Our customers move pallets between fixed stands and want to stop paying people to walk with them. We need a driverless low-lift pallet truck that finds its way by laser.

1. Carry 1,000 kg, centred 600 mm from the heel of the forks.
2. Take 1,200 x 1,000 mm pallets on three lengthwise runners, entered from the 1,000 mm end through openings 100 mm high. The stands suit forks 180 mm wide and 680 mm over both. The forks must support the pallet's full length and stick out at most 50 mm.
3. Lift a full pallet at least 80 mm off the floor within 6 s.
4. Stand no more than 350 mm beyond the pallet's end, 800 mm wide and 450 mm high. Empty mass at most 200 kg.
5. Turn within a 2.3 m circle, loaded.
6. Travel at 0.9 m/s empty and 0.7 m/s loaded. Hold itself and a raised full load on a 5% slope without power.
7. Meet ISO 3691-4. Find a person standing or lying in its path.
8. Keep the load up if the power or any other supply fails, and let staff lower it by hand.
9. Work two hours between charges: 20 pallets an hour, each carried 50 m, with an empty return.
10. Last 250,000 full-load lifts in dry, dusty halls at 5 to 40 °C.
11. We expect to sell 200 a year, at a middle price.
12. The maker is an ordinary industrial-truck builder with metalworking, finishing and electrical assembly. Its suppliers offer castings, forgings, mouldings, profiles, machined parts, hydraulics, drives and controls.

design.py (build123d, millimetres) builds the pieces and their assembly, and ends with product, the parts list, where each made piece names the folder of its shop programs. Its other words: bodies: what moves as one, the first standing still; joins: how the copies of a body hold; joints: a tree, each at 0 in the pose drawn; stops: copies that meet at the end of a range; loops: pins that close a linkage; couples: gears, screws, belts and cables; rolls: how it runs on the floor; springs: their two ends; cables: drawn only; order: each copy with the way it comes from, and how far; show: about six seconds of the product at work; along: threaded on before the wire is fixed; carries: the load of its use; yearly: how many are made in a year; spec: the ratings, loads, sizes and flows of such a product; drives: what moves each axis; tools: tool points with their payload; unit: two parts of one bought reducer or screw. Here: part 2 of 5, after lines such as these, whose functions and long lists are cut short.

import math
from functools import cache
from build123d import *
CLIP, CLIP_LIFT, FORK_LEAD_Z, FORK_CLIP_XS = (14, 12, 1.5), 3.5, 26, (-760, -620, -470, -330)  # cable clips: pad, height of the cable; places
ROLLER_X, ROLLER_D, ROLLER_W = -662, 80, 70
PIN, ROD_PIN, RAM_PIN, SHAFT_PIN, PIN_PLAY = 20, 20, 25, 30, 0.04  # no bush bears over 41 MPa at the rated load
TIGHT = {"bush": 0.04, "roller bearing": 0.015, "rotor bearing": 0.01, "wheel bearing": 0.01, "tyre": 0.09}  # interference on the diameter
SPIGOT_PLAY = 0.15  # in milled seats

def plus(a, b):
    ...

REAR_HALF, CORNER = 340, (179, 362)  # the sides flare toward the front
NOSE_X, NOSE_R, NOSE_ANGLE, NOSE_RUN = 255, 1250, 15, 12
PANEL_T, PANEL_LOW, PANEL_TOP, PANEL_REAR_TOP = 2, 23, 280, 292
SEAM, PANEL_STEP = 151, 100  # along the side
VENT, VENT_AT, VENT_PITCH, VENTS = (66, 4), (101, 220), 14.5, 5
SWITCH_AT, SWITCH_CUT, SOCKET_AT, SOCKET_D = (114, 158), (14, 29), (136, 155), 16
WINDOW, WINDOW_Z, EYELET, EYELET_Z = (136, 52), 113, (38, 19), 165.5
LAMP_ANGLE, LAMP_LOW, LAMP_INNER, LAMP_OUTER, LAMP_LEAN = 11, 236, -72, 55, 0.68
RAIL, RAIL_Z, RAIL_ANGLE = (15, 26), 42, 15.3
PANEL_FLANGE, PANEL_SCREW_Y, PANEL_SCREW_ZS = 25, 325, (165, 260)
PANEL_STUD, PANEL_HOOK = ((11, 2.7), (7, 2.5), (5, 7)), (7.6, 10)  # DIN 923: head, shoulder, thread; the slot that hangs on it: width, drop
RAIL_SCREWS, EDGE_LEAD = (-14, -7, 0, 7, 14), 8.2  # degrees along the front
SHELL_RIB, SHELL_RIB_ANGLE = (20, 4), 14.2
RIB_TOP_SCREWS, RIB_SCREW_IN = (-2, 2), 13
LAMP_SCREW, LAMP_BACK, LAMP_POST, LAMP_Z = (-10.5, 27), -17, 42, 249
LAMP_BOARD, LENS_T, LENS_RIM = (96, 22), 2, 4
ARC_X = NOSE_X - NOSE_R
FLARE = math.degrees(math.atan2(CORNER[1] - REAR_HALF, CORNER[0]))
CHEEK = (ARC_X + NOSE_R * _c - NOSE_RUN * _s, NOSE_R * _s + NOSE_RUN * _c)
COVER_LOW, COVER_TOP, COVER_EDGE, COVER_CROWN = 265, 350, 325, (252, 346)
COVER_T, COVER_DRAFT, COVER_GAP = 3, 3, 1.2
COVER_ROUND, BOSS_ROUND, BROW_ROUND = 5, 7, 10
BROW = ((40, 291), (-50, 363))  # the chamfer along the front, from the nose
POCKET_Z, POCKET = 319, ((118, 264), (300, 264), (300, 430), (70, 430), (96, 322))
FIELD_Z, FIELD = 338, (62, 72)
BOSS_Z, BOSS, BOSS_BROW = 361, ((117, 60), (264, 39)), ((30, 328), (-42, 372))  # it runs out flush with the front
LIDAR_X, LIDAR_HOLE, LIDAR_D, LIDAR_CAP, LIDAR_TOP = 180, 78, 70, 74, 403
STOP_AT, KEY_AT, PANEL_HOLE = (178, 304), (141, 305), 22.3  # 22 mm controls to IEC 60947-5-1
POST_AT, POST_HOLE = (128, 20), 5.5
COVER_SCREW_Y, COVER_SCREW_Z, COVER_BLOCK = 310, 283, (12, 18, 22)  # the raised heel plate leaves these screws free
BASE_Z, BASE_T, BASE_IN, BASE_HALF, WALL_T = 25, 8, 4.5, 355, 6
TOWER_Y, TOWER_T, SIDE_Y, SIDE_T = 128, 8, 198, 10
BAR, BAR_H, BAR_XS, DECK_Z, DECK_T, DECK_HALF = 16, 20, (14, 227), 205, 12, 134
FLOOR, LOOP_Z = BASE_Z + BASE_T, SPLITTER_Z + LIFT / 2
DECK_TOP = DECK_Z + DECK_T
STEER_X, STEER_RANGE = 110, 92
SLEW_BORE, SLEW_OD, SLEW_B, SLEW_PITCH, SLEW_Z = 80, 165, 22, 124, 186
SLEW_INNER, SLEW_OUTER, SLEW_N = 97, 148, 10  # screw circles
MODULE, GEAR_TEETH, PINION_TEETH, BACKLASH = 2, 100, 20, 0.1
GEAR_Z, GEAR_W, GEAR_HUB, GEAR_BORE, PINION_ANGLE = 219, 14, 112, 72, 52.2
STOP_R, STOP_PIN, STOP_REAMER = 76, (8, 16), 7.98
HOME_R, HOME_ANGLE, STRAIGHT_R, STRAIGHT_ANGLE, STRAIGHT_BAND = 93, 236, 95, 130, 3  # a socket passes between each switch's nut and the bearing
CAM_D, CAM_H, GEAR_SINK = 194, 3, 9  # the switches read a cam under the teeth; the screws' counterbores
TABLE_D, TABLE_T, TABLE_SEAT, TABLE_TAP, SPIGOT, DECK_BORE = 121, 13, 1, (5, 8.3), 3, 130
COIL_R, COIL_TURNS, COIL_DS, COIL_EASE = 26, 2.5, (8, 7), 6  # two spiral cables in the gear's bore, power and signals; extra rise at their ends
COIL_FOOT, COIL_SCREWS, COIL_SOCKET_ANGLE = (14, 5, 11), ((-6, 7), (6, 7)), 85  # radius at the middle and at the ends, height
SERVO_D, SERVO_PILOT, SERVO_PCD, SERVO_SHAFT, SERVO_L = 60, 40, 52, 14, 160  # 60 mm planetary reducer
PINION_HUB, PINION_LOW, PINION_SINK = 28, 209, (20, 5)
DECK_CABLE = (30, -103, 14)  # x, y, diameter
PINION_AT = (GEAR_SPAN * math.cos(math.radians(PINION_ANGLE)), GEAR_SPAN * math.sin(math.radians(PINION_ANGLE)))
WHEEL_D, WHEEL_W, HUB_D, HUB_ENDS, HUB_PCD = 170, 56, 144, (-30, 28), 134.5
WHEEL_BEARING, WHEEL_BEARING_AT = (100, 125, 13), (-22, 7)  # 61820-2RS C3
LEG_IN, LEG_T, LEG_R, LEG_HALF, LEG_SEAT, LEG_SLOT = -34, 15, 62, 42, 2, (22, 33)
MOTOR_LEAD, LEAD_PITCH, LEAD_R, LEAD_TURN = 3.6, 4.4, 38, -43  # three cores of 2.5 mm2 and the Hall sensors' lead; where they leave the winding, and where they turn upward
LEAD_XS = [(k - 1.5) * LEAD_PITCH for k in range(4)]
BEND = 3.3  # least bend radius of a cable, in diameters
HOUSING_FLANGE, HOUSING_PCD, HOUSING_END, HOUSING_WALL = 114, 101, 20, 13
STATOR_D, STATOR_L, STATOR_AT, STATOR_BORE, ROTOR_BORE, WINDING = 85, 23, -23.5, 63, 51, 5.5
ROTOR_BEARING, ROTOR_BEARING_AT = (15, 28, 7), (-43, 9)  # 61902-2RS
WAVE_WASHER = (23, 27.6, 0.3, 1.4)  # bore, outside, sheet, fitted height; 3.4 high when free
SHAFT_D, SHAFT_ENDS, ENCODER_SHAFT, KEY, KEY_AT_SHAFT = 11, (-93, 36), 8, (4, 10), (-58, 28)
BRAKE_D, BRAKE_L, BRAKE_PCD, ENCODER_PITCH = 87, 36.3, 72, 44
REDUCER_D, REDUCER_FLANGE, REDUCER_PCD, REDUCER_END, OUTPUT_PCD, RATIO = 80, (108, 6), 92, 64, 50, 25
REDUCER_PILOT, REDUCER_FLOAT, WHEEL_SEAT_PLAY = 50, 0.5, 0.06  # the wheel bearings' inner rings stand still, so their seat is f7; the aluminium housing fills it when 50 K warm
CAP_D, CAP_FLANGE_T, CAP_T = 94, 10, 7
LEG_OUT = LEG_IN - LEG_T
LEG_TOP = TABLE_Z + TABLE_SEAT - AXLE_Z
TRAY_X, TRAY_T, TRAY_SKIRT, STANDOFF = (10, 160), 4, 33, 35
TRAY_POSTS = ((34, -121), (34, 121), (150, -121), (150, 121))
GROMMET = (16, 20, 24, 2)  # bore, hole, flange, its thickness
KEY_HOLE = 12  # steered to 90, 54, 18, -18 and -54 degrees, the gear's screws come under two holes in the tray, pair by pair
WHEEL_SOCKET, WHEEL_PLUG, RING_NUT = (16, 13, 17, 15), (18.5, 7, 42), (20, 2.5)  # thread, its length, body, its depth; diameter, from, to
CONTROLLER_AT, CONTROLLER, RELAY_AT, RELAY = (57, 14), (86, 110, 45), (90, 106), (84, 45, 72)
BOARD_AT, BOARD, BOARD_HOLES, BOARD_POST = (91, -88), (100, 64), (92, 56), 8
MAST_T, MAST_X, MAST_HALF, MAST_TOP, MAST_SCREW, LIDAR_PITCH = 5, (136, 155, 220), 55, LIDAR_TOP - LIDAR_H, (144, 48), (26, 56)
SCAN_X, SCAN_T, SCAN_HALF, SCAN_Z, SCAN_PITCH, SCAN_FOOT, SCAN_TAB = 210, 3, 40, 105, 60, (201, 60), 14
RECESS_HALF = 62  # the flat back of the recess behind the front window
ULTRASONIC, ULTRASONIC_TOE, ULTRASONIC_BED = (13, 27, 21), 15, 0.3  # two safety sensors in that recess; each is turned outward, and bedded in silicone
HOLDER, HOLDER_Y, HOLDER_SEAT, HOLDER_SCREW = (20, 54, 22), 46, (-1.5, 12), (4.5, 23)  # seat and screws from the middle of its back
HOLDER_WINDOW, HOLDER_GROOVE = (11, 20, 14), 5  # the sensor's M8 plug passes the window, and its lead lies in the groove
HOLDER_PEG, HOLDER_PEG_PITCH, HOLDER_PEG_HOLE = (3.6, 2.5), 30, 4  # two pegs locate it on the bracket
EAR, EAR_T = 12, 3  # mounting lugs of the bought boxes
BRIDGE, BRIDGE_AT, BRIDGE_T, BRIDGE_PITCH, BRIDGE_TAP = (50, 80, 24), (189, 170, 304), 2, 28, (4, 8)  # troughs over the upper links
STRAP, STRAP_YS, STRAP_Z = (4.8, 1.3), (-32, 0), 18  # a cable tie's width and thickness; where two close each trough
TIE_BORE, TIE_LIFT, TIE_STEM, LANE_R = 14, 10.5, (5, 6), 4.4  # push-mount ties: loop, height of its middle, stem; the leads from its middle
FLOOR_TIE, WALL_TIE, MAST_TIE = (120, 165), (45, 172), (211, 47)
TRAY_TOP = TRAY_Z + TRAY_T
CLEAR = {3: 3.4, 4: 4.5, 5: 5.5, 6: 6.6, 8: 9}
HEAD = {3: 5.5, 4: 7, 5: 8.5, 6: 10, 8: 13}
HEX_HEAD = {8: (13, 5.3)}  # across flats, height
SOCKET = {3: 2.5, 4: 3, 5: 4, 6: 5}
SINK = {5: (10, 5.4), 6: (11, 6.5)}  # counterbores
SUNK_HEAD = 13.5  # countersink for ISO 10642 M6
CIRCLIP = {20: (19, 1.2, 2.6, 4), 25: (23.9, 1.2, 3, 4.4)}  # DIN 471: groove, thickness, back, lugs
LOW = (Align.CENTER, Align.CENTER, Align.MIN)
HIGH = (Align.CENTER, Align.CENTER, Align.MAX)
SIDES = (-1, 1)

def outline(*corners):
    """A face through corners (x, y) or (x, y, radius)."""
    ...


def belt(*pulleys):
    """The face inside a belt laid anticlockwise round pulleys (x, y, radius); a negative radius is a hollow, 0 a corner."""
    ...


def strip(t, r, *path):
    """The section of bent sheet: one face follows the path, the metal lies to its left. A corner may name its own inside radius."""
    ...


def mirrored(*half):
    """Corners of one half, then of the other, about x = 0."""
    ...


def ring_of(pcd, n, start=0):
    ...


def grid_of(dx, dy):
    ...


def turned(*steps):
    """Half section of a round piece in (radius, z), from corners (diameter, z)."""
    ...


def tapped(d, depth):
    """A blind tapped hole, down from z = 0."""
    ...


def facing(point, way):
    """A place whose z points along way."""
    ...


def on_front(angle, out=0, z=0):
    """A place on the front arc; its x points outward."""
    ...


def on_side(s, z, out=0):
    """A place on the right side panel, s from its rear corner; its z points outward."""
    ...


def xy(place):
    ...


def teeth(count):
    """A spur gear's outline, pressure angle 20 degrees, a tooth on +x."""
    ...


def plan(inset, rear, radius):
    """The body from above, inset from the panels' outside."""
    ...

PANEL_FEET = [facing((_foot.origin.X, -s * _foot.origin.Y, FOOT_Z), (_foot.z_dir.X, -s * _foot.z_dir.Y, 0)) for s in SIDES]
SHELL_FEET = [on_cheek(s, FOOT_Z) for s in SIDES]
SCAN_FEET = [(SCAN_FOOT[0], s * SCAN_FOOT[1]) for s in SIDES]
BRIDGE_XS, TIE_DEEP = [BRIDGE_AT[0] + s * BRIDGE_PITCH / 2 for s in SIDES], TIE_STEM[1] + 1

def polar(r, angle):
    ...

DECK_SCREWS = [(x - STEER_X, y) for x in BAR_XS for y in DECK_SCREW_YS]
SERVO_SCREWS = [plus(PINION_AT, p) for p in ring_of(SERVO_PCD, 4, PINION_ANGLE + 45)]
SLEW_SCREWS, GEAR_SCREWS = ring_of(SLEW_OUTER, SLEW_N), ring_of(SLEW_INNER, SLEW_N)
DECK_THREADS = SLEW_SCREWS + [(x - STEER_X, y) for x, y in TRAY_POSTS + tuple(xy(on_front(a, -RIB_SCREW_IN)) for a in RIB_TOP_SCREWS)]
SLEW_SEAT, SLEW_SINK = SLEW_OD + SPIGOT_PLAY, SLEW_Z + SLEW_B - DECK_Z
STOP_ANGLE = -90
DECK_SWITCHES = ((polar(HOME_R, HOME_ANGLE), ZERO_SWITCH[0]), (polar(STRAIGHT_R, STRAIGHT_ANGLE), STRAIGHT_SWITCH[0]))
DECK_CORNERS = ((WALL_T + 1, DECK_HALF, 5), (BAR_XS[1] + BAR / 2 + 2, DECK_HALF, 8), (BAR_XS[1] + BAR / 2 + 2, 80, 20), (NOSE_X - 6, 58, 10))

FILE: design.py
@cache
def make_deck():
    """About the steering axis. It holds bearing and servo at their centre distance."""
    corners = [(x - STEER_X, y, r) for x, y, r in DECK_CORNERS]
    with BuildPart() as deck:
        with BuildSketch():
            add(outline(*corners, *((x, -y, r) for x, y, r in corners[::-1])))
            Circle(DECK_BORE / 2, mode=Mode.SUBTRACT)
            with Locations(PINION_AT):
                Circle(SERVO_PILOT / 2, mode=Mode.SUBTRACT)
            with Locations((DECK_CABLE[0] - STEER_X, DECK_CABLE[1])):
                Circle(DECK_CABLE[2] / 2, mode=Mode.SUBTRACT)
            with Locations(*DECK_THREADS):
                Circle(2.5, mode=Mode.SUBTRACT)  # M5
            with Locations(polar(STOP_R, STOP_ANGLE)):
                Circle(STOP_REAMER / 2, mode=Mode.SUBTRACT)
            for at, d in DECK_SWITCHES:
                with Locations(at):
                    Circle(d / 2, mode=Mode.SUBTRACT)  # M8 x 1 and M12 x 1
        extrude(amount=DECK_T)
        Cylinder(SLEW_SEAT / 2, SLEW_SINK, align=LOW, mode=Mode.SUBTRACT)
        for d, points in ((6, DECK_SCREWS), (5, SERVO_SCREWS)):
            with Locations(*[(x, y, DECK_T) for x, y in points]):
                CounterBoreHole(CLEAR[d] / 2, SINK[d][0] / 2, SINK[d][1])
    return deck.part


SPIGOT_D = SLEW_BORE - 0.03
GEAR_FOOT = SLEW_Z + SLEW_B - GEAR_Z  # the hub stands on the inner ring
GEAR_TIP = MODULE * (GEAR_TEETH + 2)
GEAR_SHAPE = ((GEAR_BORE, GEAR_FOOT - SPIGOT), (SPIGOT_D - 1, GEAR_FOOT - SPIGOT), (SPIGOT_D, GEAR_FOOT - SPIGOT + 0.5), (SPIGOT_D, GEAR_FOOT), (GEAR_HUB, GEAR_FOOT), (GEAR_HUB, 0), (CAM_D, 0), (CAM_D, CAM_H), (GEAR_TIP, CAM_H), (GEAR_TIP, GEAR_W), (GEAR_BORE + 4, GEAR_W), (GEAR_BORE, GEAR_W - 2))
STOP_SLOT = (STOP_PIN[0] + 1, 7, STEER_RANGE + 2)  # width, depth, degrees each way
# The cam has two gaps. The zero switch lies under the first in every left turn, so that gap's edge is zero; the straight switch sees only the land between them.
CAM_GAP, CAM_SPARE = (14, CAM_H), 10  # width, depth; degrees that the second gap runs on past full lock
CAM_GAPS = ((STRAIGHT_ANGLE + STRAIGHT_BAND, HOME_ANGLE), (STRAIGHT_ANGLE - STEER_RANGE - CAM_SPARE, STRAIGHT_ANGLE - STRAIGHT_BAND))
_end = math.degrees(CAM_GAP[0] / 2 / HOME_R)
GEAR_GROOVES = ((STOP_R, (STOP_ANGLE - STOP_SLOT[2], STOP_ANGLE + STOP_SLOT[2]), *STOP_SLOT[:2]), *((HOME_R, (a + _end, b - _end), *CAM_GAP) for a, b in CAM_GAPS))


@cache
def make_steering_gear():
    with BuildPart() as gear:
        with BuildSketch(Plane.XZ):
            add(turned(*GEAR_SHAPE))
        revolve(axis=Axis.Z)
        with BuildSketch():
            Circle(GEAR_TIP / 2 + 1)
            add(teeth(GEAR_TEETH), mode=Mode.SUBTRACT)
        extrude(amount=GEAR_W, mode=Mode.SUBTRACT)
        for r, (start, end), width, depth in GEAR_GROOVES:
            with BuildSketch():
                SlotArc(Edge.make_three_point_arc(*(polar(r, a) for a in (start, (start + end) / 2, end))), width)
            extrude(amount=depth, mode=Mode.SUBTRACT)
        with Locations(*[(x, y, GEAR_W) for x, y in GEAR_SCREWS]):
            CounterBoreHole(CLEAR[5] / 2, SINK[5][0] / 2, GEAR_SINK)
    return gear.part


PINION_TIP = MODULE * (PINION_TEETH + 2)
PINION_KEY = (5, SERVO_SHAFT / 2 + 2.3)  # DIN 6885: width, reach from the axis
PINION_SHAPE = ((SERVO_SHAFT + 1, PINION_LOW - GEAR_Z), (PINION_HUB, PINION_LOW - GEAR_Z), (PINION_HUB, 0), (PINION_TIP, 0), (PINION_TIP, GEAR_W), (PINION_SINK[0], GEAR_W), (PINION_SINK[0], GEAR_W - PINION_SINK[1]), (SERVO_SHAFT, GEAR_W - PINION_SINK[1]), (SERVO_SHAFT, PINION_LOW - GEAR_Z + 0.5))


@cache
def make_pinion():
    with BuildPart() as pinion:
        with BuildSketch(Plane.XZ):
            add(turned(*PINION_SHAPE))
        revolve(axis=Axis.Z)
        with BuildSketch():
            Circle(PINION_TIP / 2 + 1)
            add(teeth(PINION_TEETH), mode=Mode.SUBTRACT)
        extrude(amount=GEAR_W, mode=Mode.SUBTRACT)
        Box(PINION_KEY[1], PINION_KEY[0], 4 * GEAR_W, align=(Align.MIN, Align.CENTER, Align.CENTER), mode=Mode.SUBTRACT)
    return pinion.part


LEG_MIDDLE = LEG_IN - LEG_T / 2
TABLE_SHAPE = ((0, 0), (TABLE_D, 0), (TABLE_D, TABLE_T), (SPIGOT_D, TABLE_T), (SPIGOT_D, TABLE_T + SPIGOT - 0.5), (SPIGOT_D - 1, TABLE_T + SPIGOT), (0, TABLE_T + SPIGOT))
TABLE_SLOT = (-38, -12)  # centres of the cable way's ends
LEG_GROOVE = LEG_T + 0.2


@cache
def make_turntable():
    """The leg is welded into its groove; face, spigot and threads are cut after that. The gear's screws pass through the bearing's inner ring and hold it."""
    with BuildPart() as table:
        with BuildSketch(Plane.XZ):
            add(turned(*TABLE_SHAPE))
        revolve(axis=Axis.Z)
        with Locations((0, LEG_MIDDLE)):
            Box(TABLE_D, LEG_GROOVE, TABLE_SEAT, align=LOW, mode=Mode.SUBTRACT)
        with BuildSketch():
            with Locations((0, sum(TABLE_SLOT) / 2)):
                SlotCenterToCenter(TABLE_SLOT[1] - TABLE_SLOT[0], LEG_SLOT[0], rotation=90)
            with Locations(*COIL_SCREWS):
                Circle(2)  # M4
        extrude(amount=TABLE_T + SPIGOT, mode=Mode.SUBTRACT)
        add([Pos(x, y, TABLE_T) * tapped(*TABLE_TAP) for x, y in GEAR_SCREWS], mode=Mode.SUBTRACT)
    return table.part


# ================================================================ wheel drive: z is the axle, y points down
HOUSING_SCREWS, BRAKE_SCREWS = ring_of(HOUSING_PCD, 6), ring_of(BRAKE_PCD, 3, 90)
REDUCER_SCREWS, HUB_SCREWS, OUTPUT_SCREWS = ring_of(REDUCER_PCD, 6, 30), ring_of(HUB_PCD, 8), ring_of(OUTPUT_PCD, 6)
HOUSING_START = LEG_IN - LEG_SEAT
LEG_BORE = 25


def leg_outline():
    with BuildSketch() as leg:
        add(belt((-LEG_HALF, -LEG_TOP, 0), (LEG_HALF, -LEG_TOP, 0), (0, 0, LEG_R)))
        with Locations((0, -LEG_SLOT[1] - LEG_TOP / 2)):
            SlotOverall(LEG_TOP, LEG_SLOT[0], rotation=90, mode=Mode.SUBTRACT)  # the motor's cables rise here
    return leg.sketch.face()


@cache
def make_wheel_leg():
    """Also the motor's end shield, and the brake's friction face."""
    with BuildPart() as leg:
        with BuildSketch(Plane.XY.offset(LEG_OUT)):
            add(leg_outline())
            Circle(LEG_BORE / 2, mode=Mode.SUBTRACT)
            with Locations(*HOUSING_SCREWS):
                Circle(CLEAR[6] / 2, mode=Mode.SUBTRACT)
            with Locations(*BRAKE_SCREWS):
                Circle(2, mode=Mode.SUBTRACT)  # M4
        extrude(amount=LEG_T)
        for d, z in ((HOUSING_FLANGE, HOUSING_START), (ROTOR_BEARING[1], ROTOR_BEARING_AT[0])):
            with Locations((0, 0, z)):
                Cylinder(d / 2, LEG_T, align=LOW, mode=Mode.SUBTRACT)
    return leg.part


@cache
def make_lead_seal():
    """Silicone, poured round the motor's leads: it closes the leg's slot over the winding."""
    r = BEND * MOTOR_LEAD
    with BuildPart() as seal:
        with BuildSketch(Plane.XY.offset(LEG_OUT)):
            with Locations((0, -LEG_SLOT[1] - LEG_TOP / 2)):
                SlotOverall(LEG_TOP, LEG_SLOT[0], rotation=90)
            Rectangle(2 * LEG_SLOT[0], 2 * (LEAD_R + r), mode=Mode.INTERSECT)
        extrude(amount=HOUSING_START - LEG_OUT)
        with Locations(*[Pos(x, -LEAD_R - r, LEAD_TURN + r) * Rot(0, 90, 0) for x in LEAD_XS]):
            Torus(r, MOTOR_LEAD / 2, mode=Mode.SUBTRACT)
    return seal.part


_seat, _back, _floor = WHEEL_BEARING[0] - WHEEL_SEAT_PLAY, WHEEL_BEARING_AT[0], HOUSING_END - HOUSING_WALL
_spring, _spigot, HOUSING_TIP = ROTOR_BEARING_AT[1] + ROTOR_BEARING[2] + WAVE_WASHER[3], REDUCER_PILOT - 0.02, HOUSING_END + SPIGOT
HOUSING_OUTSIDE = ((HOUSING_FLANGE - 1 - SPIGOT_PLAY, HOUSING_START), (HOUSING_FLANGE - SPIGOT_PLAY, HOUSING_START + 0.5), (HOUSING_FLANGE - SPIGOT_PLAY, _back - 1), (107, _back - 1), (107, _back), (_seat, _back), (_seat, HOUSING_END - 1), (_seat - 2, HOUSING_END), (_spigot, HOUSING_END), (_spigot, HOUSING_TIP - 0.5), (_spigot - 1, HOUSING_TIP))
HOUSING_INSIDE = ((STATOR_D + 1.04, HOUSING_START), (STATOR_D + 0.04, HOUSING_START + 0.5), (STATOR_D + 0.04, STATOR_AT + STATOR_L), (STATOR_D - 3, STATOR_AT + STATOR_L), (STATOR_D - 3, _floor), (ROTOR_BEARING[1], _floor), (ROTOR_BEARING[1], _spring), (WAVE_WASHER[0], _spring), (WAVE_WASHER[0], HOUSING_TIP))
HOUSING_TAPS = ((HOUSING_SCREWS, 6, 8.5, HOUSING_START, -1), (REDUCER_SCREWS, 5, 12, HOUSING_END, 1))


@cache
def make_motor_housing():
    with BuildPart() as housing:
        with BuildSketch(Plane.XZ):
            add(turned(*HOUSING_OUTSIDE, *HOUSING_INSIDE[::-1]))
        revolve(axis=Axis.Z)
        for points, d, depth, z, way in HOUSING_TAPS:
            add([facing((x, y, z), (0, 0, way)) * tapped(d, depth) for x, y in points], mode=Mode.SUBTRACT)
    return housing.part


_a, _b, _j = ROTOR_BEARING_AT[0], ROTOR_BEARING_AT[1], ROTOR_BEARING[0] + TIGHT["rotor bearing"]
_d, _r, _e = SHAFT_D - 0.02, ROTOR_BORE - 0.04, LEG_OUT - 30
SHAFT_SHAPE = (
    (ENCODER_SHAFT - 1, SHAFT_ENDS[0]), (ENCODER_SHAFT, SHAFT_ENDS[0] + 0.5), (ENCODER_SHAFT, _e), (_d - 1, _e), (_d, _e + 0.5), (_d, _a - 2), (_j - 1, _a - 2), (_j, _a - 1.5), (_j, _a + ROTOR_BEARING[2]),
    (19, _a + ROTOR_BEARING[2]), (19, STATOR_AT - 4), (ROTOR_BORE + 4, STATOR_AT - 4), (ROTOR_BORE + 4, STATOR_AT - 2), (_r, STATOR_AT - 2), (_r, STATOR_AT + STATOR_L + 1), (_r - 2, STATOR_AT + STATOR_L + 2),
    (19, STATOR_AT + STATOR_L + 2), (19, _b), (_j, _b), (_j, _b + ROTOR_BEARING[2] + 0.5), (_j - 1, _b + ROTOR_BEARING[2] + 1), (_d, _b + ROTOR_BEARING[2] + 1), (_d, SHAFT_ENDS[1] - 0.5), (_d - 1, SHAFT_ENDS[1]),
)
KEY_FLOOR = SHAFT_D / 2 - 2.5  # DIN 6885


@cache
def make_rotor_shaft():
    with BuildPart() as shaft:
        with BuildSketch(Plane.XZ):
            add(turned((0, SHAFT_ENDS[0]), *SHAFT_SHAPE, (0, SHAFT_ENDS[1])))
        revolve(axis=Axis.Z)
        with BuildSketch(Plane.XZ.offset(-KEY_FLOOR)):
            with Locations(*[(0, z) for z in KEY_AT_SHAFT]):
                SlotOverall(KEY[1], KEY[0], rotation=90)
        extrude(amount=-KEY[0], mode=Mode.SUBTRACT)
    return shaft.part


_bore, _lip, _rim = WHEEL_BEARING[1] - TIGHT["wheel bearing"], WHEEL_BEARING[1] - 6, HUB_D + TIGHT["tyre"]
HUB_OUTSIDE = ((HUB_D + 3, HUB_ENDS[0]), (HUB_D + 3, -WHEEL_W / 2), (_rim, -WHEEL_W / 2), (_rim, HUB_ENDS[1] - 1), (HUB_D - 2, HUB_ENDS[1]))
HUB_INSIDE = ((_bore + 1, HUB_ENDS[0]), (_bore, HUB_ENDS[0] + 0.5), (_bore, WHEEL_BEARING_AT[0] + WHEEL_BEARING[2]), (_lip, WHEEL_BEARING_AT[0] + WHEEL_BEARING[2]), (_lip, WHEEL_BEARING_AT[1]), (_bore, WHEEL_BEARING_AT[1]), (_bore, HUB_ENDS[1] - 0.5), (_bore + 1, HUB_ENDS[1]))
HUB_TAP = (5, 13)


@cache
def make_wheel_hub():
    with BuildPart() as hub:
        with BuildSketch(Plane.XZ):
            add(turned(*HUB_OUTSIDE, *HUB_INSIDE[::-1]))
        revolve(axis=Axis.Z)
        add([Pos(x, y, HUB_ENDS[1]) * tapped(*HUB_TAP) for x, y in HUB_SCREWS], mode=Mode.SUBTRACT)
    return hub.part


# To change the tyre: cover off, both wheel plugs and their ring nuts off, the gear's screws out through the tray.
# The body is then hoisted off the wheel unit, which leaves through the well, and the tyre is pulled off over the cap.
_z, _pilot, _flange = HUB_ENDS[1], WHEEL_BEARING[1] - 0.06, HUB_D - 0.4
CAP_END = REDUCER_END + CAP_T
CAP_OUTSIDE = ((_pilot - 1, _z - 3), (_pilot, _z - 2.5), (_pilot, _z), (_flange, _z), (_flange, _z + CAP_FLANGE_T - 0.3), (_flange - 0.6, _z + CAP_FLANGE_T), (CAP_D, _z + CAP_FLANGE_T), (CAP_D, CAP_END - 3), (CAP_D - 6, CAP_END))
CAP_INSIDE = ((114, _z - 3), (114, _z + 4.5), (REDUCER_D + 4, _z + 4.5), (REDUCER_D + 4, REDUCER_END), (25, REDUCER_END), (25, CAP_END))


@cache
def make_drive_cap():
    with BuildPart() as cap:
        with BuildSketch(Plane.XZ):
            add(turned(*CAP_OUTSIDE, *CAP_INSIDE[::-1]))
        revolve(axis=Axis.Z)
        with Locations(*[(x, y, HUB_ENDS[1] + CAP_FLANGE_T) for x, y in HUB_SCREWS]):
            Hole(CLEAR[5] / 2, CAP_FLANGE_T)
        with Locations(*[(x, y, CAP_END) for x, y in OUTPUT_SCREWS]):
            CounterSinkHole(CLEAR[6] / 2, SUNK_HEAD / 2, CAP_T, 90)
    return cap.part


# ================================================================ panels, cover and bumper
def front_plane(angle, out=0):
    """For sketches on the front: x to the robot's left, y up."""
    return Plane(on_front(angle, out) * Plane.YZ.location)


def lamp_outline(gap, top):
    return ((LAMP_INNER + gap, top), (LAMP_INNER + gap, LAMP_LOW + gap, 2), (LAMP_OUTER - gap / 2, LAMP_LOW + gap, 3), (LAMP_OUTER - gap + LAMP_LEAN * (top - LAMP_LOW), top))

@cache
def make_front_shell():
    seam = xy(on_side(SEAM + 0.5, 0))
    with BuildPart() as shell:
        with BuildSketch(Plane.XY.offset(PANEL_LOW)):
            apex = (ARC_X + NOSE_R / math.cos(math.radians(NOSE_ANGLE)), 0, NOSE_R - PANEL_T)
            add(strip(PANEL_T, 3, seam, (CORNER[0], -CORNER[1]), (CHEEK[0], -CHEEK[1]), apex, CHEEK, CORNER, (seam[0], -seam[1])))
        extrude(amount=PANEL_TOP - PANEL_LOW)
        with BuildSketch(front_plane(0)):
            with Locations((0, WINDOW_Z)):
                RectangleRounded(*WINDOW, 4)
            with Locations((0, EYELET_Z)):
                RectangleRounded(*EYELET, 2)
        extrude(amount=10, both=True, mode=Mode.SUBTRACT)
        with BuildSketch(front_plane(LAMP_ANGLE)):
            add(outline((LAMP_INNER - 11, PANEL_TOP + 1), (LAMP_INNER, COVER_LOW + 1), *lamp_outline(0, PANEL_TOP + 1)[1:]))
        notch = extrude(amount=12, both=True, mode=Mode.SUBTRACT)
        mirror(notch, Plane.XZ, mode=Mode.SUBTRACT)
        with Locations(*[on_front(a, 0, RAIL_Z) * Rot(0, 90, 0) for a in (*RAIL_SCREWS, EDGE_LEAD)]):
            Hole(CLEAR[5] / 2, 5)
        with Locations(*SHELL_FEET):
            Hole(CLEAR[4] / 2 + 0.25, PANEL_T)
    return shell.part


def side_panel(sockets):
    """The right-hand panel. Its flange hangs on two shoulder screws behind the rear wall: with its foot screw out it lifts off, at any height of the forks."""
    corner = (-PANEL_T, -REAR_HALF + PANEL_T * math.tan(math.radians(FLARE)))
    face, r, drop, top = Plane(on_side(0, 0)), PANEL_HOOK[0] / 2, PANEL_HOOK[1], PANEL_STUD[1][0] / 2
    with BuildPart() as panel:
        with BuildSketch(Plane.XY.offset(PANEL_LOW)):
            add(strip(PANEL_T, PANEL_T, (corner[0], corner[1] + PANEL_FLANGE), corner, xy(on_side(SEAM, 0))))
        extrude(amount=PANEL_REAR_TOP - PANEL_LOW)
        with BuildSketch(face):
            add(outline((PANEL_STEP, PANEL_REAR_TOP), (SEAM, PANEL_TOP), (SEAM + 1, PANEL_REAR_TOP + 1)))
            with Locations(VENT_AT):
                with GridLocations(0, VENT_PITCH, 1, VENTS):
                    SlotOverall(*VENT)
            if sockets:
                with Locations(SWITCH_AT):
                    Rectangle(*SWITCH_CUT)
                with Locations(SOCKET_AT):
                    Circle(SOCKET_D / 2 + 0.1)
        extrude(amount=-PANEL_T, mode=Mode.SUBTRACT)
        with BuildSketch(Plane.YZ):
            with Locations(*[(-PANEL_SCREW_Y, z) for z in PANEL_SCREW_ZS]):
                add(outline((r, top, 3), (-r, top, 3), (-r, -drop - r, 3), (PANEL_FLANGE, -drop - r), (PANEL_FLANGE, r - drop), (r, r - drop, 2)))
        extrude(amount=-PANEL_T, mode=Mode.SUBTRACT)
        with Locations(PANEL_FEET[0]):
            Hole(CLEAR[4] / 2 + 0.25, PANEL_T)
    return panel.part


@cache
def make_right_panel():
    return side_panel(sockets=True)


@cache
def make_left_panel():
    with BuildPart() as panel:
        add(side_panel(sockets=False).mirror(Plane.XZ))
    return panel.part


LAMP_SCREWS = [xy(on_front(s * LAMP_ANGLE) * Pos(LAMP_SCREW[0], k * LAMP_SCREW[1])) for s in SIDES for k in SIDES]
RIB_THREADS = [(*p, 4) for p in LAMP_SCREWS]


def arc_band(outer, inner, angle):
    """A piece of ring that follows the front; outer and inner are measured from the shell's outside."""
    arc = lambda out, way: Edge.make_three_point_arc(*(xy(on_front(k * way * angle, out)) for k in (-1, 0, 1)))
    a, b = arc(outer, 1), arc(inner, -1)
    return Face(Wire([a, Edge.make_line(a @ 1, b @ 0), b, Edge.make_line(b @ 1, a @ 0)]))


@cache
def make_shell_rib():
    with BuildPart() as rib:
        with BuildSketch():
            add(arc_band(-PANEL_T, -PANEL_T - SHELL_RIB[0], SHELL_RIB_ANGLE))
            for x, y, d in RIB_THREADS + [(*xy(on_front(a, -RIB_SCREW_IN)), CLEAR[5]) for a in RIB_TOP_SCREWS]:
                with Locations((x, y)):
                    Circle(d / 2, mode=Mode.SUBTRACT)
        extrude(amount=SHELL_RIB[1])
    return rib.part


LAMP_FLOOR, LENS_TOP, LENS_GAP = DECK_TOP + SHELL_RIB[1], COVER_LOW - 0.5, 0.4
LENS_TURN = (-LAMP_INNER - 5) / NOSE_R  # half the angle that it is rolled through; its ends stay straight


@cache
def make_left_lens():
    """Opal blue acrylic, flush in the shell's notch; x points out of the shell."""
    apex, slope = NOSE_R / math.cos(LENS_TURN) - NOSE_R, math.tan(LENS_TURN)
    with BuildPart() as lens:
        with BuildSketch(Plane.YZ.offset(-12)):
            add(outline(*lamp_outline(LENS_GAP, LENS_TOP)))
        extrude(amount=14)
        with BuildSketch():
            add(strip(LENS_T, NOSE_R - LENS_T, (apex - 90 * slope, -90), (apex, 0), (apex - 90 * slope, 90)))
        extrude(amount=LENS_TOP, mode=Mode.INTERSECT)
    return lens.part


@cache
def make_right_lens():
    with BuildPart() as lens:
        add(make_left_lens().mirror(Plane.XZ))
    return lens.part


@cache
def make_left_lamp():
    """The frame that the lens is glued to, with a flange behind the shell, a foot, and two posts for the board."""
    to_nose = Pos(-NOSE_X, 0, 0)
    with BuildPart() as lamp:
        with BuildSketch(Plane.YZ.offset(-12)):
            add(outline(*lamp_outline(LENS_GAP, LENS_TOP)))
        extrude(amount=14)
        with BuildSketch():
            add(to_nose * arc_band(-LENS_T, -PANEL_T - 1, 5))
        extrude(amount=LENS_TOP, mode=Mode.INTERSECT)
        with BuildSketch(Plane.XY.offset(LAMP_FLOOR)):
            add(to_nose * arc_band(-PANEL_T - 0.3, -PANEL_T - 2.8, 3.5))
        extrude(amount=LENS_TOP - LAMP_FLOOR)
        with BuildSketch(Plane.YZ.offset(-12)):
            add(outline(*lamp_outline(LENS_RIM, LENS_TOP - LENS_RIM)))  # the window
        extrude(amount=14, mode=Mode.SUBTRACT)
        with BuildSketch(Plane.XY.offset(LAMP_FLOOR)):
            add(outline((LAMP_BACK, -LAMP_POST - 5), (-4, -LAMP_POST - 5), (-4, LAMP_POST + 5), (LAMP_BACK, LAMP_POST + 5)))
            with Locations(*[(LAMP_SCREW[0], s * LAMP_SCREW[1]) for s in SIDES]):
                Circle(CLEAR[4] / 2, mode=Mode.SUBTRACT)
        extrude(amount=3)
        with BuildSketch(Plane.YZ.offset(LAMP_BACK)):
            for y in (-LAMP_POST, LAMP_POST):
                add(belt((y - 3.75, LAMP_FLOOR, 0), (y + 3.75, LAMP_FLOOR, 0), (y, LAMP_Z, 3.75)))
                with Locations((y, LAMP_Z)):
                    Circle(1.15, mode=Mode.SUBTRACT)
        extrude(amount=9)
    return lamp.part


@cache
def make_right_lamp():
    with BuildPart() as lamp:
        add(make_left_lamp().mirror(Plane.XZ))
    return lamp.part


T_SLOT = (9, 12.5, 7, 4)  # floor and roof from the rail's back; half heights of room and mouth


def rail_section():
    (floor, roof, room, mouth), (deep, half) = T_SLOT, (RAIL[0], RAIL[1] / 2)
    upper = ((floor, room), (roof, room), (roof, mouth), (deep, mouth), (deep, half), (0, half))
    return (*upper, *((x, -z) for x, z in upper[::-1]))


RAIL_PLANE = Plane(on_front(-RAIL_ANGLE, 0, RAIL_Z) * Plane.XZ.location)
FRONT_AXIS = Axis((ARC_X, 0, 0), (0, 0, 1))


@cache
def make_bumper_rail():
    with BuildPart() as rail:
        with BuildSketch(RAIL_PLANE):
            add(outline(*rail_section()))
        revolve(axis=FRONT_AXIS, revolution_arc=2 * RAIL_ANGLE)
        with Locations(*[on_front(a, 0, RAIL_Z) * Rot(0, -90, 0) for a in (*RAIL_SCREWS, EDGE_LEAD)]):
            Hole(2.5, T_SLOT[0] + 0.5)  # M5, and one for the edge's lead
    return rail.part


def creases(solid):
    """The sharp edges of the cover's top."""
    owners = {}
    for face in solid.faces():
        for edge in face.edges():
            owners.setdefault(edge, []).append(face)
    return [e for e, f in owners.items() if len(f) == 2 and (e @ 0.5).Z > 300 and f[0].normal_at(e @ 0.5).get_angle(f[1].normal_at(e @ 0.5)) > 3]


def drafted(corners, radius, levels):
    """A rounded outline lofted through levels (z, grown by)."""
    wire = outline(*[(x, y, radius) for x, y in corners]).outer_wire()
    return Solid.make_loft([Pos(0, 0, z) * (wire.offset_2d(grown) if abs(grown) > 1e-6 else wire) for z, grown in levels], True)


def hollow(corners, floor, wall, slope=0.6):
    """A sunk field of the cover."""
    tub = drafted(corners, 13, [(floor + h, h * slope + wall * math.hypot(1, slope)) for h in (-wall, 45)])
    return tub.fillet(2 + wall, tub.edges().group_by(Axis.Z)[0])


def brow(ends, wall):
    """What a chamfer takes off along the front arc."""
    with BuildPart() as ring:
        with BuildSketch(Plane.XZ):
            add(outline(*[(NOSE_X + x, z) for x, z in ends], (NOSE_X + 60, ends[1][1])))
            if wall:
                offset(amount=wall, kind=Kind.INTERSECTION)
        revolve(axis=FRONT_AXIS)
    return ring.part


def lidar_boss(wall, slope=0.3):
    with BuildPart() as boss:
        add(drafted([(x, -y) for x, y in BOSS] + list(BOSS[::-1]), 14, [(z, (BOSS_Z - z) * slope - wall * math.hypot(1, slope)) for z in (295 - wall, BOSS_Z - wall)]))
        add(brow(BOSS_BROW, wall), mode=Mode.SUBTRACT)
        fillet(boss.edges().group_by(Axis.Z)[-1].sort_by(Axis.X)[-1], BROW_ROUND - wall)
        fillet(creases(boss.part), BOSS_ROUND - wall)
    return boss.part


@cache
def cover_skin(wall, low):
    """The cover's solid form, wall inside its outer face, from the height low upward."""
    lean = math.tan(math.radians(COVER_DRAFT))
    with BuildPart() as form:
        with BuildSketch(Plane.YZ.offset(-30)):
            add(outline(*mirrored((400, low - 20), (400, COVER_EDGE), (COVER_CROWN[1], COVER_EDGE, 60), (COVER_CROWN[0], COVER_TOP, 120))))
            if wall:
                offset(amount=-wall, kind=Kind.INTERSECTION)
        extrude(amount=320)
        add(brow(BROW, wall), mode=Mode.SUBTRACT)
        fillet([e for e in creases(form.part) if -25 < (e @ 0.5).X < 280 and abs((e @ 0.5).Y) < 395], BROW_ROUND - wall)
        add(lidar_boss(wall))
        fillet([e for e in creases(form.part) if abs((e @ 0.5).Y) < 80 and 100 < (e @ 0.5).X < 288], COVER_ROUND + wall)
        pocket = hollow(POCKET, POCKET_Z, wall)
        field = hollow(((-60, -FIELD[1]), (FIELD[0], -FIELD[1]), FIELD, (-60, FIELD[1])), FIELD_Z, wall)
        add([pocket, pocket.mirror(Plane.XZ), field], mode=Mode.SUBTRACT)
        insets = [(z, COVER_GAP + wall + lean * (z - COVER_LOW)) for z in (low, BOSS_Z + 14)]
        add(Solid.make_loft([Pos(0, 0, z) * plan(PANEL_T + i, WALL_T + i, 18.5 - i).outer_wire() for z, i in insets], True), mode=Mode.INTERSECT)
        fillet(creases(form.part), COVER_ROUND - wall)
    return form.part


CONTROL_HOLES = [(x, s * y) for x, y in (STOP_AT, KEY_AT) for s in SIDES]
LIDAR_CORNER = 14


@cache
def make_top_cover():
    with BuildPart() as cover:
        add(cover_skin(0, COVER_LOW))
        add(cover_skin(COVER_T, COVER_LOW - 5), mode=Mode.SUBTRACT)
        with BuildSketch(Plane.XY.offset(BOSS_Z + 1)):
            with Locations((LIDAR_X, 0)):
                RectangleRounded(LIDAR_HOLE, LIDAR_HOLE, LIDAR_CORNER)
            with Locations(*[(POST_AT[0], s * POST_AT[1]) for s in SIDES]):
                Circle(POST_HOLE / 2)
        extrude(amount=-COVER_T - 3, mode=Mode.SUBTRACT)
        with Locations(*[(x, y, POCKET_Z) for x, y in CONTROL_HOLES]):
            Hole(PANEL_HOLE / 2, 10)
        with Locations(*[facing((0, s * COVER_SCREW_Y, COVER_SCREW_Z), (-1, 0, 0)) for s in SIDES]):
            Hole(3, 20)
    return cover.part


BLOCK_X = WALL_T + COVER_GAP + COVER_T + math.tan(math.radians(COVER_DRAFT)) * (COVER_SCREW_Z - COVER_LOW)


@cache
def make_cover_block():
    """Glued behind the cover's skirt, with an insert for a screw."""
    deep, wide, half = COVER_BLOCK[0], COVER_BLOCK[1], COVER_BLOCK[2] / 2
    lean = half * math.tan(math.radians(COVER_DRAFT))
    with BuildPart() as block:
        with BuildSketch(Plane.XZ):
            add(outline((-lean, -half), (deep, -half, 2), (deep, half, 2), (lean, half)))
        extrude(amount=wide / 2, both=True)
        Cylinder(3, 3 * deep, rotation=(0, 90, 0), mode=Mode.SUBTRACT)
    return block.part


POST_D, POST_L, POST_TAP = 10, BOSS_Z - COVER_T - TRAY_TOP, (4, 11)


@cache
def make_cover_post():
    with BuildPart() as post:
        Cylinder(POST_D / 2, POST_L, align=LOW)
        add([Pos(0, 0, POST_L) * tapped(*POST_TAP), Rot(180, 0, 0) * tapped(*POST_TAP)], mode=Mode.SUBTRACT)
    return post.part


# ================================================================ carriers of the electrics
CONTROLLER_SCREWS = [plus(CONTROLLER_AT, p) for p in grid_of(CONTROLLER[0] - 26, CONTROLLER[1] + EAR)]
RELAY_SCREWS = [plus(RELAY_AT, (s * (RELAY[0] + EAR) / 2, 0)) for s in SIDES]
WHEEL_SOCKETS = [plus((STEER_X, 0), polar(COIL_R, s * COIL_SOCKET_ANGLE)) for s in SIDES]
BOARD_SCREWS = [plus(BOARD_AT, p) for p in grid_of(*BOARD_HOLES)]
MAST_SCREWS = [(MAST_SCREW[0], s * MAST_SCREW[1]) for s in SIDES]
TRAY_THREADS = [(*p, 4) for p in CONTROLLER_SCREWS + RELAY_SCREWS + MAST_SCREWS] + [(*p, 3) for p in BOARD_SCREWS]
TRAY_OPENINGS = [(*DECK_CABLE[:2], GROMMET[1]), *[(*p, WHEEL_SOCKET[0] + 0.3) for p in WHEEL_SOCKETS], *[(STEER_X, s * SLEW_INNER / 2, KEY_HOLE) for s in SIDES]]


@cache
def make_tray():
    """Its skirts keep fingers from the steering gear."""
    with BuildPart() as tray:
        with BuildSketch(Plane.YZ.offset(TRAY_X[0])):
            add(strip(TRAY_T, TRAY_T, (DECK_HALF, -TRAY_SKIRT), (DECK_HALF, TRAY_T), (-DECK_HALF, TRAY_T), (-DECK_HALF, -TRAY_SKIRT)))
        extrude(amount=TRAY_X[1] - TRAY_X[0])
        with BuildSketch():
            for x, y, d in [*TRAY_THREADS, *TRAY_OPENINGS, *[(*p, CLEAR[5]) for p in TRAY_POSTS], *[(POST_AT[0], s * POST_AT[1], CLEAR[4]) for s in SIDES]]:
                with Locations((x, y)):
                    Circle(d / 2)
        extrude(amount=TRAY_T, mode=Mode.SUBTRACT)
    return tray.part


LIDAR_SCREWS = [(LIDAR_X + 4 + x, y) for x, y in grid_of(*LIDAR_PITCH)]


@cache
def make_lidar_bracket():
    foot, web, nose = MAST_X
    with BuildPart() as bracket:
        with BuildSketch(Plane.XZ):
            add(strip(MAST_T, MAST_T, (foot, TRAY_TOP), (web + MAST_T, TRAY_TOP), (web + MAST_T, MAST_TOP - MAST_T), (nose, MAST_TOP - MAST_T)))
        extrude(amount=MAST_HALF, both=True)
        with Locations(*[(x, y, TRAY_TOP + MAST_T) for x, y in MAST_SCREWS], *[(x, y, MAST_TOP) for x, y in LIDAR_SCREWS]):
            Hole(CLEAR[4] / 2, MAST_T)
        with Locations(*[(MAST_TIE[0], s * MAST_TIE[1], MAST_TOP) for s in SIDES]):
            Hole(TIE_STEM[0] / 2, MAST_T)
    return bracket.part


BRIDGE_HOLES = [(x - BRIDGE_AT[0], SIDE_Y + SIDE_T / 2 - BRIDGE_AT[1]) for x in BRIDGE_XS]


@cache
def make_cable_bridge():
    """A trough on the side plate's top edge. Every lead between tray and side bay crosses the upper link in it."""
    half, long, high = BRIDGE[0] / 2, *BRIDGE[1:]
    with BuildPart() as bridge:
        with BuildSketch(Plane.XZ):
            add(strip(BRIDGE_T, BRIDGE_T, (-half, high), (-half, 0), (half, 0), (half, high)))
        extrude(amount=long / 2, both=True)
        with Locations(*[(0, y, STRAP_Z) for y in STRAP_YS]):
            Box(2 * half, STRAP[0] + 0.7, high, align=LOW, mode=Mode.SUBTRACT)
        fillet(bridge.edges().filter_by(Axis.X).group_by(Axis.Z)[-1], 2)
        with Locations(*[(x, y, BRIDGE_T) for x, y in BRIDGE_HOLES]):
            Hole(CLEAR[4] / 2, BRIDGE_T)
    return bridge.part


HOLDER_HOLES = [(HOLDER_SCREW[0], s * HOLDER_SCREW[1]) for s in SIDES]
HOLDER_PEGS = [(HOLDER_SCREW[0], s * HOLDER_PEG_PITCH / 2) for s in SIDES]
SCAN_PEGS = [(s * (HOLDER_Y + y), WINDOW_Z + z) for y, z in HOLDER_PEGS for s in SIDES]
SCAN_SCREWS = [(s * SCAN_PITCH / 2, z) for z in (SCAN_Z, EYELET_Z) for s in SIDES] + [(s * (HOLDER_Y + y), WINDOW_Z + z) for y, z in HOLDER_HOLES for s in SIDES]


@cache
def make_scanner_bracket():
    """Back and wings of the recess behind the front window. Its two feet point rearward, beside the wheel's well."""
    wing, foot = WINDOW[0] / 2 + 8, SCAN_FOOT[1] + SCAN_TAB / 2
    with BuildPart() as bracket:
        with BuildSketch(Plane.YZ.offset(SCAN_X)):
            add(outline(*mirrored((foot - SCAN_TAB, FLOOR + 12, 3), (foot - SCAN_TAB, FLOOR + 2 * SCAN_T), (foot, FLOOR + 2 * SCAN_T), (foot, FLOOR + 20, 3), (SCAN_HALF, FLOOR + 40, 3), (SCAN_HALF, EYELET_Z + 14))))
        extrude(amount=SCAN_T)
        with BuildSketch(*[Plane.XZ.offset(-y) for _, y in SCAN_FEET]):
            add(strip(SCAN_T, SCAN_T, (SCAN_FOOT[0] - 6, FLOOR), (SCAN_X + SCAN_T, FLOOR), (SCAN_X + SCAN_T, FLOOR + 12)))
        extrude(amount=SCAN_TAB / 2, both=True)
        with BuildSketch(Plane.XY.offset(WINDOW_Z)):
            add(strip(SCAN_T, SCAN_T, (SCAN_X + 34, wing), (SCAN_X, RECESS_HALF), (SCAN_X, -RECESS_HALF), (SCAN_X + 34, -wing)))
        extrude(amount=WINDOW[1] / 2 + 3, both=True)
        with Locations(*[facing((SCAN_X, y, z), (-1, 0, 0)) for y, z in SCAN_SCREWS]):
            Hole(1.5, SCAN_T)  # M3
        with Locations(*[facing((SCAN_X, y, z), (-1, 0, 0)) for y, z in SCAN_PEGS]):
            Hole(HOLDER_PEG_HOLE / 2, SCAN_T)
        with Locations(*[(x, y, FLOOR + SCAN_T) for x, y in SCAN_FEET]):
            Hole(CLEAR[4] / 2, SCAN_T)
    return bracket.part


ULTRASONIC_SEAT = Pos(HOLDER_SEAT[0], 0, HOLDER_SEAT[1]) * Rot(0, ULTRASONIC_TOE, 0)
ULTRASONIC_LEAD = 3
ULTRASONIC_BEND = ULTRASONIC_SEAT * Pos(0, 0, -math.ceil(BEND * ULTRASONIC_LEAD))


@cache
def make_sensor_holder():
    """It aims one ultrasonic sensor: z looks forward, x outward. Turned end for end, it serves the other side."""
    with BuildPart() as holder:
        with BuildSketch():
            RectangleRounded(*HOLDER[:2], 2)
            with Locations(*HOLDER_HOLES):
                Circle(CLEAR[3] / 2, mode=Mode.SUBTRACT)
        extrude(amount=HOLDER[2])
        with Locations(ULTRASONIC_SEAT):
            Box(ULTRASONIC[0] + 2 * ULTRASONIC_BED, ULTRASONIC[1] + 2 * ULTRASONIC_BED, ULTRASONIC[2], align=LOW, mode=Mode.SUBTRACT)
        chamfer(holder.faces().sort_by(Axis.Z)[-1].inner_wires().sort_by(SortBy.LENGTH)[-1].edges(), 0.5)
        with Locations((HOLDER_SEAT[0], 0)):
            Box(*HOLDER_WINDOW, align=LOW, mode=Mode.SUBTRACT)
        with Locations((ULTRASONIC_BEND.position.X, 0)):
            Box(HOLDER_GROOVE, HOLDER[1], HOLDER_GROOVE, align=LOW, mode=Mode.SUBTRACT)
        with Locations(*HOLDER_PEGS):
            Cylinder(HOLDER_PEG[0] / 2, HOLDER_PEG[1], align=HIGH)
        chamfer(holder.edges().group_by(Axis.Z)[0], 0.5)
    return holder.part


BOARD_T = 1.6
LAMP_BOARD_HOLES = [(s * LAMP_POST, 0) for s in SIDES]


def bare_board(size, holes):
    with BuildPart() as board:
        Box(*size, BOARD_T, align=LOW)
        with Locations(*holes):
            Hole(1.6)
    return board.part


@cache
def make_interface_board():
    return bare_board(BOARD, grid_of(*BOARD_HOLES))


@cache
def make_lamp_board():
    return bare_board(LAMP_BOARD, LAMP_BOARD_HOLES)


# ================================================================ standard parts
def hexagon(across, low, high):
    """A hexagon with turned corners."""
    corner, lead = across * 1.16, across * 0.06
    with BuildPart() as bar:
        with BuildSketch(Plane.XZ):
            add(turned((0, low), (across - 0.2, low), (corner, low + lead), (corner, high - lead), (across - 0.2, high), (0, high)))
        revolve(axis=Axis.Z)
        with BuildSketch(Plane.XY.offset(low)):
            RegularPolygon(across / 2, 6, major_radius=False)
        extrude(amount=high - low, mode=Mode.INTERSECT)
    return bar.part


@cache
def make_screw(standard, d, length):
    """The head bears on z = 0, and the shank points down."""
    shank = ((0, -length), (d - 0.2 * min(d, 6), -length), (d, -length + 0.1 * min(d, 6)))
    head, top, key, deep = {
        "ISO4762": (((d, 0), (HEAD[d], 0), (HEAD[d], 0.9 * d), (0.9 * HEAD[d], d)), d, SOCKET.get(d), 0.55 * d),
        "ISO7380": (((d, 0), (1.9 * d, 0), (1.9 * d, 0.08 * d), (1.7 * d, 0.24 * d), (1.3 * d, 0.44 * d), (0.8 * d, 0.55 * d)), 0.55 * d, 0.6 * d, 0.35 * d),
        "ISO10642": (((d, -0.62 * d), (2.24 * d, 0)), 0, 2 * d / 3, 0.44 * d),
        "ISO4026": (((d, 0),), 0, d / 2, 0.6 * d),
        "ISO4017": (((d, 0),), 0, None, 0),
    }[standard]
    with BuildPart() as screw:
        with BuildSketch(Plane.XZ):
            add(turned(*shank, *head, (0, top)))
        revolve(axis=Axis.Z)
        if key:
            with BuildSketch(Plane.XY.offset(top)):
                RegularPolygon(key / 2, 6, major_radius=False)
            extrude(amount=-deep, mode=Mode.SUBTRACT)
        else:
            add(hexagon(HEX_HEAD[d][0], 0, HEX_HEAD[d][1]))
    return screw.part


@cache
def make_tapping_screw():
    with BuildPart() as screw:
        with BuildSketch(Plane.XZ):
            add(turned((0, -9.5), (0.6, -9.5), (2.9, -7.2), (2.9, 0), (5.5, 0), (5.5, 1.4), (3.6, 2.4), (0, 2.4)))
        revolve(axis=Axis.Z)
        with Locations((0, 0, 2.4)):
            with PolarLocations(0, 2, angular_range=180):
                Box(3, 0.6, 1.3, align=HIGH, mode=Mode.SUBTRACT)
    return screw.part


@cache
def make_nut(d, across, high, collar=0):
    with BuildPart() as nut:
        add(hexagon(across, 0, high))
        if collar:
            with Locations((0, 0, high)):
                Cone(0.47 * across, 0.4 * across, collar, align=LOW)
        Hole(d / 2)
    return nut.part


@cache
def make_ring(bore, outer, length):
    """Bushes, shims, washers and other plain rings."""
    with BuildPart() as ring:
        Cylinder(outer / 2, length, align=LOW)
        Hole(bore / 2)
    return ring.part


@cache
def make_round(*steps):
    """A round bought part, from its corners (diameter, z)."""
    with BuildPart() as part:
        with BuildSketch(Plane.XZ):
            add(turned(*steps))
        revolve(axis=Axis.Z)
    return part.part


@cache
def make_circlip(shaft):
    groove, t, back, lugs = CIRCLIP[shaft]
    with BuildPart() as clip:
        with BuildSketch():
            with Locations((0, 0.2 * back)):
                Circle(groove / 2 + 0.8 * back)
            Rectangle(3 * lugs, groove, align=(Align.CENTER, Align.MAX))
            Circle(groove / 2 + lugs, mode=Mode.INTERSECT)
            Circle(groove / 2, mode=Mode.SUBTRACT)
            Rectangle(0.9 * lugs, groove, align=(Align.CENTER, Align.MAX), mode=Mode.SUBTRACT)
            with Locations(*[(s * lugs, -groove / 2 - 0.3 * lugs) for s in SIDES]):
                Circle(lugs / 4.4, mode=Mode.SUBTRACT)
        extrude(amount=t)
    return clip.part


@cache
def make_key(width, length):
    with BuildPart() as key:
        with BuildSketch():
            SlotOverall(length, width)
        extrude(amount=width)
    return key.part


@cache
def make_dowel_pin():
    """ISO 8734."""
    (d, length), lead = STOP_PIN, 1.6
    with BuildPart() as pin:
        add(make_round((0, 0), (d - 2 * lead * math.tan(math.radians(15)), 0), (d, lead), (d, length), (0, length)))
        fillet(pin.edges().sort_by(Axis.Z)[-1], 0.08 * d)
    return pin.part


@cache
def make_wave_washer():
    bore, outer, t, high = WAVE_WASHER
    wave = lambda d: Edge.make_spline([(*polar(d / 2, a), (high - t) / 2 * (1 + math.cos(math.radians(3 * a)))) for a in range(0, 360, 10)], periodic=True)
    with BuildPart() as washer:
        extrude(Face.make_surface_from_curves(wave(bore), wave(outer)), amount=t, dir=(0, 0, 1))
    return washer.part


@cache
def make_cable_clip():
    """The cable runs along x, and snaps in from above."""
    with BuildPart() as clip:
        Box(*CLIP, align=LOW)
        with BuildSketch(Plane.YZ):
            RectangleRounded(6, CLIP_LIFT + 2.5, 1, align=(Align.CENTER, Align.MIN))
            with Locations((0, CLIP_LIFT)):
                Circle(1.7, mode=Mode.SUBTRACT)
                Rectangle(2.2, CLIP_LIFT, align=(Align.CENTER, Align.MIN), mode=Mode.SUBTRACT)
        extrude(amount=CLIP[0] / 4, both=True)
    return clip.part


@cache
def make_harness_tie():
    """A cable tie on a fir-tree stem; the leads run along x. The stem's barbs are drawn plain"""
    with BuildPart() as tie:
        Cylinder(TIE_STEM[0] / 2, TIE_STEM[1], align=HIGH)
        chamfer(tie.edges().group_by(Axis.Z)[0], 1)
        Box(7, 8, TIE_LIFT - TIE_BORE / 2 - 0.2, align=LOW)
        with BuildSketch(Plane.YZ):
            with Locations((0, TIE_LIFT)):
                Circle(TIE_BORE / 2 + STRAP[1])
                Circle(TIE_BORE / 2, mode=Mode.SUBTRACT)
        extrude(amount=STRAP[0] / 2, both=True)
    return tie.part


@cache
def make_bridge_tie():
    """Drawn tight round a trough and its leads."""
    half, r, (wide, t) = BRIDGE[0] / 2, 2 * BRIDGE_T, STRAP
    with BuildPart() as tie:
        with BuildSketch(Plane.XZ):
            add(outline(*mirrored((half + t, -t, r + t), (half + t, STRAP_Z + t, t))))
            add(outline(*mirrored((half, 0, r), (half, STRAP_Z))), mode=Mode.SUBTRACT)
        extrude(amount=wide / 2, both=True)
        with Locations((0, 0, STRAP_Z)):
            Box(7, 8, 5, align=LOW)  # its head
    return tie.part


@cache
def make_panel_screw():
    """DIN 923: the shoulder bears on z = 0."""
    (head, high), (shoulder, gap), (d, length) = PANEL_STUD
    with BuildPart() as stud:
        add(make_round((0, -length), (d - 1, -length), (d, 0.5 - length), (d, 0), (shoulder, 0), (shoulder, gap), (head, gap), (head, gap + high - 1), (head - 2, gap + high), (0, gap + high)))
        with Locations((0, 0, gap + high)):
            Box(head, 1.2, 1.3, align=HIGH, mode=Mode.SUBTRACT)
    return stud.part


@cache
def make_grommet():
    """A nylon snap bush: its slit skirt catches under the tray."""
    bore, hole, flange, lip = GROMMET
    with BuildPart() as grommet:
        add(make_round((bore + 2, lip), (flange, lip), (flange, 0), (hole - 0.1, 0), (hole - 0.1, -TRAY_T - 0.1), (hole + 0.8, -TRAY_T - 0.3), (hole - 1, -8), (hole - 2.4, -8), (hole - 2.4, 0), (bore, 0), (bore, lip - 1)))
        with PolarLocations(hole / 2, 6):
            Box(2.6, 1.5, 8, align=HIGH, mode=Mode.SUBTRACT)
    return grommet.part


STANDOFFS = {5: (STANDOFF, 8, 8, 10), 3: (BOARD_POST, 5.5, 6, 6)}  # length, across flats, stud, thread depth


@cache
def make_standoff(d):
    length, across, stud, depth = STANDOFFS[d]
    with BuildPart() as standoff:
        add(hexagon(across, 0, length))
        Cylinder(d / 2, stud, align=HIGH)
        with Locations((0, 0, length)):
            Cylinder(d / 2, depth, align=HIGH, mode=Mode.SUBTRACT)
    return standoff.part


ROLLER_BEARING, ROLLER_CORE = (20, 28.6, 47, 14), 60  # 6204-2RS: bore, inner ring, outside, width


@cache
def make_roller_core():
    half, seat, deep = ROLLER_W / 2, ROLLER_BEARING[2] - TIGHT["roller bearing"], ROLLER_W / 2 - ROLLER_BEARING[3]
    return make_round((seat, -half), (ROLLER_CORE, -half), (ROLLER_CORE, half), (seat, half), (seat, deep), (seat - 6, deep), (seat - 6, -deep), (seat, -deep))


ROLLER_SPACER, SPACER_NOSE = (PIN + 0.5, 39, ROLLER_W - 2 * ROLLER_BEARING[3]), (27, 0.8)  # bore, outside, length; its ends touch only the inner rings


@cache
def make_roller_spacer():
    """Between the inner rings, so that no side load squeezes the balls. The core's bore keeps it in line while the axle goes in."""
    (bore, d, length), (nose, step) = ROLLER_SPACER, SPACER_NOSE
    with BuildPart() as spacer:
        with BuildSketch(Plane.XZ):
            add(turned((bore, 0), (nose, 0), (nose, step), (d, step), (d, length - step), (nose, length - step), (nose, length), (bore, length)))
        revolve(axis=Axis.Z)
    return spacer.part


def tread(bore, outer, width):
    return make_round((bore, -width / 2), (outer - 4, -width / 2), (outer, 2 - width / 2), (outer, width / 2 - 2), (outer - 4, width / 2), (bore, width / 2))


@cache
def make_roller_tread():
    return tread(ROLLER_CORE, ROLLER_D, ROLLER_W)


TYRE_BAND = HUB_D + 6


@cache
def make_tyre():
    return tread(TYRE_BAND, WHEEL_D, WHEEL_W)


def race(inside, pitch, outside, width, ridge, outer):
    """One ring of a bearing; its row of balls or rollers is drawn as a ridge on the inner ring"""
    d, edge, middle = pitch + (0.2 if outer else -0.2), outside if outer else inside, width / 2
    return turned((edge, 0), (d, 0), (d, middle - ridge), (d + 2 * ridge, middle), (d, middle + ridge), (d, width), (edge, width))


@cache
def make_bearing_ring(bore, outside, width, outer):
    with BuildPart() as ring:
        with BuildSketch(Plane.XZ):
            add(race(bore, (bore + outside) / 2, outside, width, 0.22 * width, outer))
        revolve(axis=Axis.Z)
    return ring.part


@cache
def make_slewing_ring(outer):
    with BuildPart() as ring:
        with BuildSketch(Plane.XZ):
            add(race(SLEW_BORE, SLEW_PITCH, SLEW_OD, SLEW_B, 6, outer))
        revolve(axis=Axis.Z)
        with Locations(*([Pos(x, y, 0) * Rot(180, 0, 0) for x, y in SLEW_SCREWS] if outer else [Pos(x, y, SLEW_B) for x, y in GEAR_SCREWS])):
            CounterBoreHole(CLEAR[5] / 2, 4.75, SINK[5][1])
    return ring.part


@cache
def make_stator():
    with BuildPart() as stator:
        Cylinder(STATOR_D / 2, STATOR_L, align=LOW)
        Hole(STATOR_BORE / 2)
        with PolarLocations(STATOR_BORE / 2, 18):
            Box(2.4, 1.2, STATOR_L, align=LOW, mode=Mode.SUBTRACT)
    return stator.part


@cache
def make_winding():
    inner, outer = STATOR_BORE + 2.6, STATOR_D - 4.4
    return make_round((inner, 0), (outer, 0), (outer, WINDING - 1.6), (outer - 3.2, WINDING), (inner + 3.2, WINDING), (inner, WINDING - 1.6))


@cache
def make_rotor():
    with BuildPart() as rotor:
        Cylinder(STATOR_BORE / 2 - 0.6, STATOR_L + 4, align=LOW)
        Hole(ROTOR_BORE / 2)
        with PolarLocations(STATOR_BORE / 2 - 0.6, 20):
            Box(6, 0.5, STATOR_L + 4, align=LOW, mode=Mode.SUBTRACT)  # between the magnets
    return rotor.part

def keyway(bore, width, depth, length):
    """A hub's bore with its keyway toward +y, DIN 6885."""
    with BuildPart() as way:
        Cylinder(bore / 2, length, align=LOW)
        Box(width, bore / 2 + depth, length, align=(Align.CENTER, Align.MIN, Align.MIN))
    return way.part


INPUT_D, OUTPUT_D, OUTPUT_AT, OUTPUT_TAP = 22, 64, REDUCER_END - 14, 12


@cache
def make_reducer_case():
    """Its recess, H7, centres it on the motor housing. The output carrier floats along the axle."""
    flange, recess, floor = HOUSING_END + REDUCER_FLANGE[1], HOUSING_TIP + 0.5, OUTPUT_AT - REDUCER_FLOAT
    with BuildPart() as case:
        add(make_round((INPUT_D + 0.1, recess), (REDUCER_PILOT, recess), (REDUCER_PILOT, HOUSING_END), (REDUCER_FLANGE[0], HOUSING_END), (REDUCER_FLANGE[0], flange), (REDUCER_D, flange), (REDUCER_D, REDUCER_END - 2), (OUTPUT_D + 0.1, REDUCER_END - 2), (OUTPUT_D + 0.1, floor), (INPUT_D + 6.1, floor), (INPUT_D + 6.1, OUTPUT_AT - 8.1), (INPUT_D + 0.1, OUTPUT_AT - 8.1)))
        with Locations(*[(x, y, flange) for x, y in REDUCER_SCREWS]):
            Hole(CLEAR[5] / 2, REDUCER_FLANGE[1])
    return case.part
